**Background**

Office workers and schoolchildren in many cities carry a cooked lunch from home: rice, flatbread and a curry, each kept apart. We want to sell a three-tier tiffin carrier for this: three round bowls stacked under one lid and carried by one handle. It is used and washed every working day for years.

**Goals**

- Two dishes of at least 0.5 litre each and one of at least 0.35 litre, each covered.
- Opens on a table without tools. The bowls then lift straight up, and no small part comes loose.
- Opening and closing take no more than 30 N from one thumb.
- Room under the handle for four adult fingers: 80 mm wide and 35 mm high.
- When carried full, nothing lifts or rattles.

**Constraints**

- Fits a lunch bag: no more than 140 x 140 mm in plan and 250 mm high, handle included.
- Empty mass no more than 650 g.
- The handle takes a pull of 60 N without opening or staying bent.
- Food at up to 100 °C, salty, sour and oily; daily dishwasher cycles. Surfaces that touch food must meet food-contact rules.
- It is carried upright and need not hold liquid when tipped over.
- 100,000 a year.
- Factory cost no more than 6 euros, packed.

The maker is a general housewares firm with presses, its own toolroom, metal spinning, welding, plating and polishing. It buys injection and silicone mouldings, die castings, wire forms, tube, glass, springs and standard fasteners from regular suppliers.

**Design reasoning**

**Bowl diameter and wall**

The food comes first: 0.5 + 0.5 + 0.35 = 1.35 litres. A slim bowl, 89 mm inside, has 62 cm² of floor and needs 217 mm of food height. With 35 mm for the fingers that is 252 mm, over the limit before any lid or handle. A bowl 125 mm across leaves only 7.5 mm a side for whatever holds the stack, which would use up the whole 140 mm. I take 110 mm outside and 109 mm inside, or 93 cm².

The bowls have to stand hot, sour food and the dishwasher. Bare aluminium is attacked by dishwasher detergent. Polypropylene stains, and it creeps when it is clamped hot. Stainless steel stands all of it, and the cost aim picks 304 over the dearer 316. The three bowls and the lid take about 1,120 cm² of sheet. At 0.5 mm that is 1,120 x 0.05 x 7.9 = 440 g, and the whole carrier comes to 570 g. Sheet of 0.6 mm would bring it to about 660 g, so 0.5 mm it is. Double walls fail on mass and on cost.

**Stacking without a seal**

The carrier travels upright, so I leave out gaskets, which would be three more parts to wash and lose. Each upper bowl has a base 108.5 mm across that enters the mouth below by 5 mm, with 0.5 mm of clearance on the diameter. Above the base, a bead with a flat underside lands on the rolled rim below and carries the load. Each floor is thus the cover of the dish underneath.

All three mouths are alike. The upper two bowls stack in either order, the lid fits any bowl, and one curling die serves all the rims. The heights are 66, 52 and 65.7 mm. Between covers the bowls hold 0.56, 0.43 and 0.61 litre; the middle one, for example, is 93.3 cm² x 4.65 cm.

**Holding the stack**

Clips at each joint would mean three joints with two clips each, so six things to open. A rigid frame blocks the way up: each bowl would have to be raised 5 mm and then drawn out sideways, full of curry. I choose two straps hinged low on the bottom bowl. They run up the sides, step in over the lid and meet above it. One of them crosses over as the grip and comes down as a leg against the other. Open, both lie on the table and the bowls lift straight out.

The straps are also the springs that press the stack together. Round wire of the same section would be 5.2 mm thick and 14 times as stiff, so small errors in stack height would make huge changes in force. Flat strip, 18 x 1.2 mm, is softer and kinder to the fingers. Going to 1.5 mm would nearly double the force for the same misfit. I specify cold-rolled 304 with a yield of 350 MPa.

The outer bend of each shoulder is made 5° tighter than it sits when shut. Over a lever of 15.75 mm that gives 1.4 mm, less 0.15 mm of hinge play: 1.2 mm of take-up. I estimate 80 N on the lid, and between 20 and 140 N for a stack 0.5 mm low to 0.5 mm high. The lid's edge slopes down at 7°, so the shoulders ride up it as they swing in. A curved guide inside each strap cradles the lid's skirt, so that the frame can't lean far to front or back.

**The hinges**

At 140 N on the lid each hinge sees 70 N; I size for 80 N. Rivets through the wall would put holes in a food bowl, so each hinge is a folded lug of 0.8 mm strip, spot welded to the outside. Its pin is a bought 2.5 mm rivet. The strap's end curls round the rivet, and the pull there bends it by 80 x 1.95 = 156 N·mm, or 36 MPa. The hinge axis stands 4.5 mm off the wall. When someone lifts the open bottom bowl, the straps can therefore swing past its bead and hang down.

**Joining the two straps**

A toggle clip on each side would take two actions. Instead a 6.5 mm pin on the lock strap enters an eye in the handle's leg, and one swinging latch holds the two uprights together. The pin takes the lift and the latch only stops the straps from spreading.

The pin swings in on an arc and its nose arrives about 2 mm high. The eye is therefore 9.5 mm, with 1.95 mm free above the pin and 1.05 mm below, and the nose is chamfered. When the carrier is lifted, the leg rises that 1.05 mm before it bears on the pin. The pin stands 14.8 mm through the leg, so if the latch is knocked open the straps must still part by about that much before the handle comes free.

The latch is folded round the front edges of both uprights. Its 25° ramp gathers them from about 2 mm apart. A 0.25 mm dimple clicks into a hole in the lock strap, and the fold has 0.4 mm of play, so the dimple can pass without forcing the fold open. A bought wave washer under a plain washer keeps the open latch from dropping.

**Making 100,000**

That is 300,000 bowls a year. Spun at a minute each, they would take 5,000 lathe hours, so they are drawn. The tall ones need a blank of √(110² + 4 x 110 x 70) = 207 mm, a ratio of 1.9, and I plan two draws. Beads are rolled and rims curled afterwards, because a drawn cup can't have an undercut as it leaves the die. The lid is shallow: one stroke draws and embosses it, and its lip is curled after.

Straps, guides, lugs and latch are cut and bent in dies, which asks for inside radii of about one thickness and holes clear of the bends. The pin is cold headed from wire.

Assembly runs in this order:

1. Spot weld the lugs to the bottom bowl, in a jig that gauges from the rim.
2. Weld the guides into the straps and the pin to the lock strap; polish.
3. Put latch, wave washer and washer on the pin and peen its tail.
4. Rivet both hinges with the frame open.
5. Wash, stack, close and check.

To check the fit of a first set of pieces, the frame can also go on shut round the stack, with the handle first and the latch last.

**Check against the brief**

- Volumes: met, with 0.56, 0.61 and 0.43 litre against 0.5, 0.5 and 0.35. Someone who packs three equal small portions carries air in two of the bowls.
- Size: met, 125 x 118 x 225 mm against 140 x 140 x 250.
- Mass: met, 570 g against 650.
- Opening: met. The straps fold out 98° and the latch stays on its strap. The open frame does span about half a metre of table.
- Finger room: missed in width. There are 85 mm between the uprights and 49 mm above the lid, but the pin's nose leaves only 71 mm beside it. Halving the pin would give back 8 mm and cost most of its reserve in the eye. It must be cut further, to stand 5 mm through the leg: 85 - 5 = 80 mm. The groove named at the end then has to do the work of the lost length, so the pin mustn't be cut before the groove is proven. The latch's lip stands only 4.9 mm in from the leg; curled further back it would stand 6.7 mm in and leave less than 80 mm by itself.
- Thumb force: missed in the worst cases. I estimate 25 N, and 31 to 42 N on a badly low stack, with a tight wave washer or with dry steel. The latch's ramp and dimple must be eased until those 42 N fall below 30 N; how far has to be worked out and tested, and the click will be weaker.
- Nothing lifts or rattles: missed on a stack 0.5 mm low, to be tested on the rest. The low stack's 20 N of clamp is less than the 17 + 6 = 23 N of food and carrier, so the straps can lift off the lid. Rims must be trimmed level, and to a closer stack height that has to be worked out.
- 60 N pull: to be tested. Spread over the fingers, it bends the grip by 60 x 86 / 8 = 645 N·mm, or 149 MPa. With the preload I estimate a peak of about 210 MPa, against 350.
- Heat, dishwasher and food contact: 304 suits all three; the food-contact and wash tests are still to be done. The welded laps can hold a little water, and if it is salty it can pit the steel there; the wash tests must settle whether the laps need sealing.
- Years of daily use: not shown. Fatigue of the straps and welds has to be worked out, and wear of the hinges and the latch's dimple tested.
- Cost: not costed; the packed cost must be added up against the 6 euros before release. One grade of steel for everything we make, one strip size for both straps, shared rim tooling and no seals all serve it.

Two weak spots remain. The latch lets go of the leg after only about 48° of turn. And with the straps hanging from a lifted bottom bowl, more than about 7 N at the grip bends them. Each strap needs a stiffening rib pressed along its side, below the guide; its depth and length have to be worked out together with the clamp force, because it also stiffens the spring, and it isn't in the model yet.

The first can hurt someone: with the latch knocked open on the way, the straps can spread and drop hot food. The pin needs a groove, rolled in after heading, that catches the leg while the carrier hangs from its grip. Its depth has to be worked out, and tests must show that it holds with full bowls and the latch open, yet lets go on the table, where the straps' spring can lift the leg into it too. The model that follows still has the long pin without a groove, and the latch's ramp and dimple not yet eased. It can't be released until both pieces, and the straps, are changed.

design.py (build123d, millimetres) builds the pieces and their assembly, and ends with product, the parts list, where each made piece names the folder of its shop programs. Its other words: bodies: what moves as one, the first standing still; joins: how the copies of a body hold; joints: a tree, each at 0 in the pose drawn; after: joints that move first; holds_by: the pair that keeps a setting, or hand, or load; lifted: off the floor for this move; flexible: thin and springy; stops: copies that meet at the end of a range; order: each copy with the way it comes from, and how far; show: about six seconds of the product at work; set: formed after fitting; comes_out: pulls right out; bends: pressed aside as the other moves; carries: the load of its use; yearly: how many are made in a year; spec: the ratings, loads, sizes and flows of such a product; turn: leaves its place by turning.

FILE: design.py
"""Three-tier stainless tiffin carrier with two hinged straps, a lock pin and a swing latch."""
from math import cos, radians, sin, sqrt, tan

from build123d import *


# Bowls: all three have the same mouth, so the upper two stack in either order and the lid fits each
SHELL_T = 0.5
BOWL_R = 55
FLOOR_CORNER = 3
TIER = 47
FOOT_H, FOOT_OUT = 20.5, 1.25  # the bottom bowl's bead
BEAD_R = 1.25
BEAD_OUT = 1.75
BEAD_BLEND = 1
RIM_CURL = 1
RIM_ANGLE = 297  # the curl is closed down onto the wall
RIM_R = BOWL_R - SHELL_T + RIM_CURL
STEP_H = 5  # an upper bowl's base enters the mouth below
FIT = 0.25  # a side, base in mouth and lid over rim
STEP_R = BOWL_R - SHELL_T - FIT
BOTTOM_H = 66
MIDDLE_H = STEP_H + TIER
MIDDLE_Z = BOTTOM_H - STEP_H
TOP_Z = MIDDLE_Z + TIER

# Lid
LID_Z = 175
LID_H = 20
LID_R = RIM_R + RIM_CURL + FIT + SHELL_T
LID_CORNER = 2
RING_R, DISC_R = 42, 21.5
EMBOSS_DEPTH, EMBOSS_RUN, EMBOSS_BLEND = 1.5, 2, 2
# The top falls away to the edge: the straps' shoulders ride up this slope and bear only at their inner ends
CROWN_R, CROWN_ANGLE, CROWN_BLEND = 49, 7, 35
CROWN_H = (LID_R - CROWN_R) * tan(radians(CROWN_ANGLE))
# The top bowl's rim seats in the lid's corner
CORNER_Z = LID_Z - CROWN_H - LID_CORNER * tan(radians(45 - CROWN_ANGLE / 2))
SEAT_RISE = sqrt((LID_CORNER - SHELL_T - RIM_CURL) ** 2 - (RIM_R - LID_R + LID_CORNER) ** 2)
TOP_H = CORNER_Z + SEAT_RISE + RIM_CURL - TOP_Z

# Straps: the clamp's springs. They, the lugs and the latch are cold-rolled 304 (+CP350, yield 350 MPa), listed as 304
STRAP_T, STRAP_W = 1.2, 18
BEND_R = STRAP_T
UPRIGHT_X = 44.5
GRIP_Z = 225
LEG_END_Z = 180  # just below the latch
TIP_R = STRAP_W / 2 - 0.1
LEG_CORNER = 4
# Only the outer bend of each shoulder is closed further than it sits, so the uprights stand parallel when shut.
# After the hinge play that leaves 1.2 mm of take-up and 80 N on the lid: 20 to 140 N on a stack 0.5 low to 0.5 high.
SHOULDER_PRELOAD = 5  # degrees

# Hinges: they stand off the wall, so that an open strap swings past the bead and hangs straight down
HINGE_OUT, HINGE_Z = 4.5, 26
HINGE_X = BOWL_R + HINGE_OUT
RIVET_D = 2.5
CLOSE_PLAY = 0.1  # in the lug's ears and round the lock pin
PLAY = 0.2  # in the knuckles and the latch's hole, and each side of a strap
KNUCKLE_R, KNUCKLE_ANGLE = (RIVET_D + PLAY) / 2 + STRAP_T, 270
LUG_T, LUG_H = 0.8, 18  # room for two spot welds, one above the other
LUG_W = STRAP_W + 2 * PLAY + 2 * LUG_T
LUG_ANGLE, LUG_CURVE = 7, 20  # the lug's back is formed to the bowl's wall
LUG_KNEE = BOWL_R * tan(radians(LUG_ANGLE / 2))
EAR_R, EAR_RISE, EAR_BACK, EAR_CORNER = 3, 2, 2, 1

# Guides
GUIDE_T, GUIDE_H = STRAP_T, 14
GUIDE_KNEE, GUIDE_ARM, GUIDE_ANGLE, GUIDE_R = 15, 19, 33, 30
GUIDE_END_R = GUIDE_H / 2 - 0.1
GUIDE_X = HINGE_X + KNUCKLE_R - STRAP_T
GUIDE_Z = LID_Z - BEND_R - GUIDE_H / 2

# Lock
PIN_Z = 215  # low enough for the leg's eye to be pierced
PIN_D, PIN_L = 6.5, 16
PIN_LEAD = 1.2
JOURNAL_D, TAIL_D = 5, 3.5
HEAD_D, HEAD_H, HEAD_EDGE = 4.8, 1.5, 0.5
EYE_D = 9.5  # the leg's eye leaves room for the arc of the pin
EYE_Z = GRIP_Z - STRAP_T - BEND_R - 2 * STRAP_T - EYE_D / 2  # two thicknesses clear of the bend
WASHER_BORE, WASHER_D, WASHER_T = 3.7, 11, 0.8  # DIN 9021 M3.5
# DIN 137 M5, drawn flat: its waves are 1 high when free, and keep the open latch from falling
WAVE_BORE, WAVE_D, WAVE_T, WAVE_GAP = 5.3, 10, 0.5, 0.8
LATCH_T, LATCH_L, LATCH_CORNER = 0.8, 32, 4
FOLD_H, WING_L = 17, 6.5
FOLD_PLAY = 0.4  # room for the dimple to pass without opening the fold
RAMP_L, RAMP_ANGLE = 3.5, 25  # draws the uprights together
LIP_R, LIP_ANGLE, LIP_CORNER = 2, 70, 1.2  # the lip stands less than 5 in from the leg, to leave the fingers 80
# A dimple on the latch springs over the lock strap and clicks into a hole in it
DIMPLE_D, DIMPLE_H, DIMPLE_Y, DIMPLE_DROP, DETENT_D = 1.8, 0.25, 4.5, 26, 3
DIMPLE_EDGE = LATCH_T / 2  # rounded, to ride over the strap's cut edges
FOLD_R = STRAP_T + FOLD_PLAY / 2
JOURNAL_L = STRAP_T + LATCH_T + WAVE_GAP
LEG_X = STRAP_T - UPRIGHT_X

# Corners, each with its radius, of the outer face of each bent piece; those of straps and lug are taken from the hinge
SHOULDER = [(KNUCKLE_R, 0, 0), (KNUCKLE_R, LID_Z + STRAP_T - HINGE_Z, BEND_R + STRAP_T),
            (UPRIGHT_X - HINGE_X, LID_Z + STRAP_T - HINGE_Z, BEND_R)]
LOCK_PATH = SHOULDER + [(UPRIGHT_X - HINGE_X, PIN_Z + STRAP_W / 2 - HINGE_Z, 0)]
HANDLE_PATH = SHOULDER + [(UPRIGHT_X - HINGE_X, GRIP_Z - HINGE_Z, BEND_R + STRAP_T),
                          (LEG_X - HINGE_X, GRIP_Z - HINGE_Z, BEND_R + STRAP_T),
                          (LEG_X - HINGE_X, LEG_END_Z - HINGE_Z, 0)]
GUIDE_TIP = (-GUIDE_ARM * sin(radians(GUIDE_ANGLE)), GUIDE_KNEE + GUIDE_ARM * cos(radians(GUIDE_ANGLE)))
GUIDE_PATH = [(GUIDE_TIP[0], -GUIDE_TIP[1], 0), (0, -GUIDE_KNEE, GUIDE_R), (0, GUIDE_KNEE, GUIDE_R), (*GUIDE_TIP, 0)]
EAR_ROOT = -HINGE_OUT - (LUG_W / 2 - LUG_KNEE) * tan(radians(LUG_ANGLE))
LUG_HALF = [(-HINGE_OUT, LUG_KNEE, LUG_CURVE), (EAR_ROOT, LUG_W / 2, 2 * LUG_T), (EAR_R, LUG_W / 2, 0)]
EAR = [(EAR_R, -EAR_R, EAR_R), (EAR_R, EAR_RISE, EAR_R), (-EAR_BACK, LUG_H - EAR_R, EAR_CORNER)]
LID_TOP = [(0, 0, 0), (DISC_R, 0, EMBOSS_BLEND), (DISC_R + EMBOSS_RUN, -EMBOSS_DEPTH, EMBOSS_BLEND),
           (RING_R - EMBOSS_RUN, -EMBOSS_DEPTH, EMBOSS_BLEND), (RING_R, 0, EMBOSS_BLEND),
           (CROWN_R, 0, CROWN_BLEND), (LID_R, -CROWN_H, LID_CORNER)]


def rounded(corners):
    """A line through corners (x, y, radius)."""
    return FilletPolyline([c[:2] for c in corners], radius=[c[2] for c in corners[1:-1]])


def sheet_section(profile, thickness):
    """The section of a sheet to the left of a profile of lines and arcs; a negative thickness lies to the right."""
    near, far = profile.wire().order_edges(), []
    for edge in near:
        a, b, c = (edge @ u + (edge % u).rotate(Axis.Z, 90) * thickness for u in (0, 0.5, 1))
        far.append(Edge.make_line(a, c) if edge.geom_type == GeomType.LINE else Edge.make_three_point_arc(a, b, c))
    ends = [Edge.make_line(near[0] @ 0, far[0] @ 0), Edge.make_line(near[-1] @ 1, far[-1] @ 1)]
    return Face(Wire([*near, *ends, *far]))


def shell(corners, curl=None, thickness=SHELL_T):
    """A round shell from the corners of its outer face; curl is the radius and angle of that face at the rim."""
    with BuildLine() as profile:
        wall = rounded(corners)
        if curl:
            JernArc(wall @ 1, wall % 1, *curl)
    with BuildPart() as cup:
        with BuildSketch(Plane.XZ):
            add(sheet_section(profile, thickness))
        revolve(axis=Axis.Z)
    return cup.part


def upper_bowl(height):
    """A narrower base, and a bead whose flat underside sits on the rim below."""
    peak = BEAD_OUT + BEAD_R * sqrt(2)
    return shell([(0, 0, 0), (STEP_R, 0, FLOOR_CORNER), (STEP_R, STEP_H, BEAD_BLEND),
                  (BOWL_R + peak, STEP_H, BEAD_R), (BOWL_R, STEP_H + peak, BEAD_BLEND),
                  (BOWL_R, height - RIM_CURL, 0)], (RIM_CURL - SHELL_T, -RIM_ANGLE))


def make_bottom_bowl():
    peak = FOOT_OUT + BEAD_R * (sqrt(2) - 1)
    return shell([(0, 0, 0), (BOWL_R, 0, FLOOR_CORNER), (BOWL_R, FOOT_H - peak, BEAD_BLEND),
                  (BOWL_R + peak, FOOT_H, BEAD_R), (BOWL_R, FOOT_H + peak, BEAD_BLEND),
                  (BOWL_R, BOTTOM_H - RIM_CURL, 0)], (RIM_CURL - SHELL_T, -RIM_ANGLE))


def make_middle_bowl():
    return upper_bowl(MIDDLE_H)


def make_top_bowl():
    return upper_bowl(TOP_H)


def make_lid():
    return shell(LID_TOP + [(LID_R, RIM_CURL - LID_H, 0)], (RIM_CURL - SHELL_T, RIM_ANGLE), -SHELL_T)


def strap(corners, end_radius):
    """A bent strip with rounded end corners and a knuckle round the y axis."""
    with BuildLine() as profile:
        CenterArc((0, 0), KNUCKLE_R, -KNUCKLE_ANGLE, KNUCKLE_ANGLE)
        rounded(corners)
    with BuildPart() as strip:
        with BuildSketch(Plane.XZ):
            add(sheet_section(profile, STRAP_T))
        extrude(amount=STRAP_W / 2, both=True)
        x, z, _ = corners[-1]
        end = strip.faces().sort_by_distance((x, 0, z)).filter_by(Axis.Z)[0]
        fillet(end.edges().filter_by(Axis.X), end_radius)
    return strip.part


def make_handle_strap():
    with BuildPart() as handle:
        add(strap(HANDLE_PATH, LEG_CORNER))
        with BuildSketch(Plane.YZ.offset(LEG_X - HINGE_X)), Locations((0, EYE_Z - HINGE_Z)):
            Circle(EYE_D / 2)
        extrude(amount=STRAP_T, mode=Mode.SUBTRACT)
    return handle.part


def make_lock_strap():
    with BuildPart() as lock:
        add(strap(LOCK_PATH, TIP_R))
        with BuildSketch(Plane.YZ.offset(UPRIGHT_X - HINGE_X)), Locations((0, PIN_Z - HINGE_Z)):
            Circle((JOURNAL_D + CLOSE_PLAY) / 2)
            with Locations((-DIMPLE_Y, -DIMPLE_DROP)):
                Circle(DETENT_D / 2)
        extrude(amount=-STRAP_T, mode=Mode.SUBTRACT)
    return lock.part


def make_guide():
    with BuildLine() as profile:
        rounded(GUIDE_PATH)
    with BuildPart() as guide:
        with BuildSketch():
            add(sheet_section(profile, GUIDE_T))
        extrude(amount=GUIDE_H / 2, both=True)
        fillet(guide.edges().group_by(SortBy.LENGTH)[0], GUIDE_END_R)
    return guide.part


def make_hinge_lug():
    """A channel whose back lies on the bowl and whose ears flank the strap's knuckle."""
    with BuildLine() as profile:
        rounded([(x, -y, r) for x, y, r in reversed(LUG_HALF)] + LUG_HALF)
    with BuildPart() as lug:
        with BuildSketch(Plane.XY.offset(-EAR_R)):
            add(sheet_section(profile, -LUG_T))
        extrude(amount=LUG_H)
        with BuildSketch(Plane.XZ):
            with BuildLine():
                side = rounded([(EAR_ROOT, -EAR_R, 0), *EAR, (EAR_ROOT, LUG_H - EAR_R, 0)])
                Line(side @ 1, side @ 0)
            make_face()
            Circle((RIVET_D + CLOSE_PLAY) / 2, mode=Mode.SUBTRACT)
        extrude(amount=LUG_W, both=True, mode=Mode.INTERSECT)
    return lug.part


def make_latch():
    with BuildLine() as profile:
        fold = JernArc((0, -STRAP_W / 2), (0, -1), FOLD_R, 180)
        wing = Line(fold @ 1, fold @ 1 + (0, WING_L))
        flare = JernArc(wing @ 1, wing % 1, LIP_R + LATCH_T, -RAMP_ANGLE)
        ramp = Line(flare @ 1, flare @ 1 + (flare % 1) * RAMP_L)
        lip = JernArc(ramp @ 1, ramp % 1, LIP_R + LATCH_T, -LIP_ANGLE)
    with BuildPart() as latch:
        with BuildSketch(Plane.YZ) as plate:
            Rectangle(STRAP_W, LATCH_L, align=(Align.CENTER, Align.MAX))
            fillet(plate.vertices().group_by(Axis.Y)[0].sort_by(Axis.X)[-1], LATCH_CORNER)
            Circle(STRAP_W / 2)
            Circle((JOURNAL_D + PLAY) / 2, mode=Mode.SUBTRACT)
        extrude(amount=-LATCH_T)
        with BuildSketch(Plane.XY.offset(-LATCH_L)):
            add(sheet_section(profile, -LATCH_T))
        extrude(amount=FOLD_H)
        end = latch.faces().filter_by(GeomType.PLANE).sort_by_distance(lip @ 1 + (0, 0, FOLD_H / 2 - LATCH_L))[0]
        fillet(end.edges().sort_by(SortBy.LENGTH)[:2], LIP_CORNER)
        for x, mode in ((0, Mode.ADD), (-LATCH_T, Mode.SUBTRACT)):
            with BuildSketch(Plane.YZ.offset(x)), Locations((DIMPLE_Y, -DIMPLE_DROP)):
                Circle(DIMPLE_D / 2 + DIMPLE_H)
            extrude(amount=DIMPLE_H, taper=45, mode=mode)
        fillet(latch.faces().sort_by_distance((DIMPLE_H, DIMPLE_Y, -DIMPLE_DROP))[0].edges(), DIMPLE_EDGE)
    return latch.part


def make_lock_pin():
    """The shoulder is welded to the lock strap, the latch turns on the journal, and the tail is peened over the washer."""
    grip = JOURNAL_L + WASHER_T
    with BuildPart() as pin:
        with BuildSketch(Plane.XZ) as half:
            Polygon((0, -PIN_L), (PIN_D / 2, -PIN_L), (PIN_D / 2, 0), (JOURNAL_D / 2, 0), (JOURNAL_D / 2, JOURNAL_L),
                    (TAIL_D / 2, JOURNAL_L), (TAIL_D / 2, grip), (HEAD_D / 2, grip), (HEAD_D / 2, grip + HEAD_H),
                    (0, grip + HEAD_H), align=None)
            chamfer(half.vertices().group_by(Axis.Y)[0].sort_by(Axis.X)[-1], PIN_LEAD)
            fillet(half.vertices().group_by(Axis.Y)[-1].sort_by(Axis.X)[-1], HEAD_EDGE)
        revolve(axis=Axis.Z)
    return pin.part


def make_washer(bore=WASHER_BORE, outside=WASHER_D, thickness=WASHER_T):
    with BuildPart() as washer:
        with BuildSketch():
            Circle(outside / 2)
            Circle(bore / 2, mode=Mode.SUBTRACT)
        extrude(amount=thickness)
    return washer.part


def make_wave_washer():
    return make_washer(WAVE_BORE, WAVE_D, WAVE_T)


def make_hinge_rivet():
    """Round-head solid rivet, as set; its tail is spun over, so that the ears aren't drawn onto the strap."""
    head_r, head_h = 0.875 * RIVET_D, 0.6 * RIVET_D
    with BuildPart() as rivet:
        with BuildSketch(Plane.XZ):
            with BuildLine():
                Line((0, head_h), (0, -LUG_W - head_h))
                Polyline((head_r, 0), (RIVET_D / 2, 0), (RIVET_D / 2, -LUG_W), (head_r, -LUG_W))
                TangentArc((0, head_h), (head_r, 0), tangent=(1, 0))
                TangentArc((0, -LUG_W - head_h), (head_r, -LUG_W), tangent=(1, 0))
            make_face()
        revolve(axis=Axis.Z)
    return rivet.part


if __name__ == "__main__":
    guide, lug, rivet = make_guide(), make_hinge_lug(), make_hinge_rivet()
    right, left = Rot(0, 0, 0), Rot(0, 0, 180)
    hinge = Pos(HINGE_X, 0, HINGE_Z)
    pivot = Pos(LEG_X, 0, PIN_Z) * Rot(0, -90, 0)
    assembly = Compound(children=[
        Pos(0, 0, 0) * make_bottom_bowl(),  # Bottom bowl-1
        Pos(0, 0, MIDDLE_Z) * make_middle_bowl(),  # Middle bowl-1
        Pos(0, 0, TOP_Z) * make_top_bowl(),  # Top bowl-1
        Pos(0, 0, LID_Z) * make_lid(),  # Lid-1
        right * hinge * make_handle_strap(),  # Handle strap-1
        left * hinge * make_lock_strap(),  # Lock strap-1
        *[side * Pos(GUIDE_X, 0, GUIDE_Z) * guide for side in (right, left)],  # Guide
        *[side * hinge * lug for side in (right, left)],  # Hinge lug
        *[side * hinge * Pos(0, -LUG_W / 2, 0) * Rot(90, 0, 0) * rivet for side in (right, left)],  # Hinge rivet
        Pos(-UPRIGHT_X, 0, PIN_Z) * make_latch(),  # Latch-1
        pivot * make_lock_pin(),  # Lock pin-1
        pivot * Pos(0, 0, STRAP_T + LATCH_T) * make_wave_washer(),  # Wave washer-1
        pivot * Pos(0, 0, JOURNAL_L) * make_washer(),  # Washer-1
    ])

STEEL = {"material": "stainless steel 304", "finish": "polished stainless steel"}
BOUGHT = {"material": "stainless steel 304", "finish": "stainless steel"}
LATCH_SWING = 294  # until the fold meets the back edge of the lock strap
ON_TABLE = 98  # in use, an open strap lies on the table
STRAP_SWING = 184.5  # with the bottom bowl lifted, it hangs down against the corner of the floor
LATCH_OPEN = {"latch": 90}
FRAME_OPEN = {**LATCH_OPEN, "lock strap": ON_TABLE, "handle": ON_TABLE}
product = {
    "name": "Three-tier tiffin carrier",
    "yearly": 100000,
    "pieces": {
        "Bottom bowl": {"folder": "bottom_bowl", **STEEL},
        "Middle bowl": {"folder": "middle_bowl", **STEEL},
        "Top bowl": {"folder": "top_bowl", **STEEL},
        "Lid": {"folder": "lid", **STEEL},
        "Handle strap": {"folder": "handle_strap", **STEEL},
        "Lock strap": {"folder": "lock_strap", **STEEL},
        "Guide": {"folder": "guide", **STEEL},
        "Hinge lug": {"folder": "hinge_lug", **STEEL},
        "Latch": {"folder": "latch", **STEEL, "flexible": True},
        "Lock pin": {"folder": "lock_pin", **STEEL, "set": True},
        "Wave washer": {"bought": f"DIN137 M{JOURNAL_D}", **BOUGHT, "material": "stainless spring steel 301"},
        "Washer": {"bought": "washer DIN 9021 M3.5, stainless A2", **BOUGHT},
        "Hinge rivet": {"bought": f"RIVET {RIVET_D}x{LUG_W:g}", **BOUGHT},
    },
    "bodies": {
        "base": ["Bottom bowl-1", "Hinge lug-1", "Hinge lug-2", "Hinge rivet-1", "Hinge rivet-2"],
        "middle": ["Middle bowl-1"],
        "top": ["Top bowl-1"],
        "lid": ["Lid-1"],
        "handle": ["Handle strap-1", "Guide-1"],
        "lock": ["Lock strap-1", "Guide-2", "Lock pin-1", "Wave washer-1", "Washer-1"],
        "latch": ["Latch-1"],
    },
    "joins": [  # spot welds, the lugs' in a jig that gauges from the bowl's rim; the pin's is a projection weld
        ["Hinge lug-1", "Bottom bowl-1", "weld"], ["Hinge lug-2", "Bottom bowl-1", "weld"],
        ["Guide-1", "Handle strap-1", "weld"], ["Guide-2", "Lock strap-1", "weld"],
        ["Lock pin-1", "Lock strap-1", "weld"], ["Lock pin-1", "Washer-1", "stake"],
    ],
    "joints": [
        {"name": "latch", "type": "hinge", "on": "lock", "moves": "latch", "at": [-UPRIGHT_X, 0, PIN_Z],
         "axis": [-1, 0, 0], "range": [0, LATCH_SWING], "holds_by": ["Wave washer-1", "Latch-1"]},
        # Shut, the latch holds both straps together; unlatched, they are swung by hand and fall open
        {"name": "lock strap", "type": "hinge", "on": "base", "moves": "lock", "at": [-HINGE_X, 0, HINGE_Z],
         "axis": [0, -1, 0], "range": [0, STRAP_SWING], "after": LATCH_OPEN, "lifted": True, "holds_by": "hand"},
        {"name": "handle", "type": "hinge", "on": "base", "moves": "handle", "at": [HINGE_X, 0, HINGE_Z],
         "axis": [0, 1, 0], "range": [0, STRAP_SWING], "after": {**LATCH_OPEN, "lock strap": ON_TABLE},
         "lifted": True, "holds_by": "hand"},
        # Lid and upper bowls only lie on each other: they can also turn, and are lifted right away
        {"name": "lid", "type": "slide", "on": "top", "moves": "lid", "at": [0, 0, LID_Z], "axis": [0, 0, 1],
         "range": [0, 50], "after": FRAME_OPEN, "comes_out": True, "holds_by": "hand"},
        {"name": "top bowl", "type": "slide", "on": "middle", "moves": "top", "at": [0, 0, TOP_Z], "axis": [0, 0, 1],
         "range": [0, 35], "after": FRAME_OPEN, "comes_out": True, "holds_by": "hand"},
        {"name": "middle bowl", "type": "slide", "on": "base", "moves": "middle", "at": [0, 0, MIDDLE_Z],
         "axis": [0, 0, 1], "range": [0, 35], "after": FRAME_OPEN, "comes_out": True, "holds_by": "hand"},
    ],
    "stops": [
        {"joint": "latch", "at": 0, "between": ["Latch-1", "Lock strap-1"]},
        {"joint": "latch", "at": LATCH_SWING, "between": ["Latch-1", "Lock strap-1"]},
        {"joint": "lock strap", "at": 0, "between": ["Lock strap-1", "Handle strap-1"]},
        {"joint": "lock strap", "at": STRAP_SWING, "between": ["Lock strap-1", "Bottom bowl-1"]},
        {"joint": "handle", "at": 0, "between": ["Handle strap-1", "Lid-1"]},
        {"joint": "handle", "at": STRAP_SWING, "between": ["Handle strap-1", "Bottom bowl-1"]},
        {"joint": "lid", "at": 0, "between": ["Lid-1", "Top bowl-1"]},
        {"joint": "top bowl", "at": 0, "between": ["Top bowl-1", "Middle bowl-1"]},
        {"joint": "middle bowl", "at": 0, "between": ["Middle bowl-1", "Bottom bowl-1"]},
    ],
    "bends": [["Latch-1", "Lock strap-1"]],

    "order": [
        {"put": ["Bottom bowl-1"]},
        {"put": ["Hinge lug-1"], "from": [1, 0, 0], "travel": 20},
        {"put": ["Hinge lug-2"], "from": [-1, 0, 0], "travel": 20},
        {"group": "handle", "steps": [{"put": ["Handle strap-1"]}, {"put": ["Guide-1"], "from": [-1, 0, 0], "travel": 30}]},
        {"group": "lock", "steps": [{"put": ["Lock strap-1"]}, {"put": ["Guide-2"], "from": [1, 0, 0], "travel": 30},
                                    {"put": ["Lock pin-1"], "from": [1, 0, 0], "travel": 30}]},
        {"put": ["Middle bowl-1"], "from": [0, 0, 1], "travel": 30},
        {"put": ["Top bowl-1"], "from": [0, 0, 1], "travel": 30},
        {"put": ["Lid-1"], "from": [0, 0, 1], "travel": 40},
        {"put": ["@handle"], "from": [1, 0, 0], "travel": 110},
        {"put": ["Hinge rivet-1"], "from": [0, -1, 0], "travel": 30},
        {"put": ["@lock"], "from": [-1, 0, 0], "travel": 40},
        {"put": ["Hinge rivet-2"], "from": [0, -1, 0], "travel": 30},
        {"put": ["Latch-1"], "turn": {"at": [-UPRIGHT_X, 0, PIN_Z], "axis": [-1, 0, 0], "angle": LATCH_OPEN["latch"]},
         "from": [-1, 0, 0], "travel": 20},
        {"put": ["Wave washer-1"], "from": [-1, 0, 0], "travel": 15},
        {"put": ["Washer-1"], "from": [-1, 0, 0], "travel": 15},
    ],
    "show": [
        {"move": LATCH_OPEN, "seconds": 0.7},
        {"move": {"lock strap": ON_TABLE}, "seconds": 0.8},
        {"move": {"handle": ON_TABLE}, "seconds": 0.8},
        {"move": {"lid": 50, "top bowl": 35, "middle bowl": 35}, "seconds": 1.2},
        {"move": {"lid": 0, "top bowl": 0, "middle bowl": 0}, "seconds": 1},
        {"move": {"handle": 0}, "seconds": 0.7},
        {"move": {"lock strap": 0}, "seconds": 0.7},
        {"move": {"latch": 0}, "seconds": 0.6},
    ],
    "carries": [{"on": ["Bottom bowl-1"], "newtons": 6}, {"on": ["Middle bowl-1"], "newtons": 5},
                {"on": ["Top bowl-1"], "newtons": 6}],

    "spec": {"size": [125, 118, GRIP_Z], "grams": 570,
             "loads": [{"on": "Handle strap-1", "newtons": 60, "way": [0, 0, 1], "at": [0, 0, GRIP_Z - STRAP_T]},
                       {"joint": "latch", "newtons": 30}]},
}
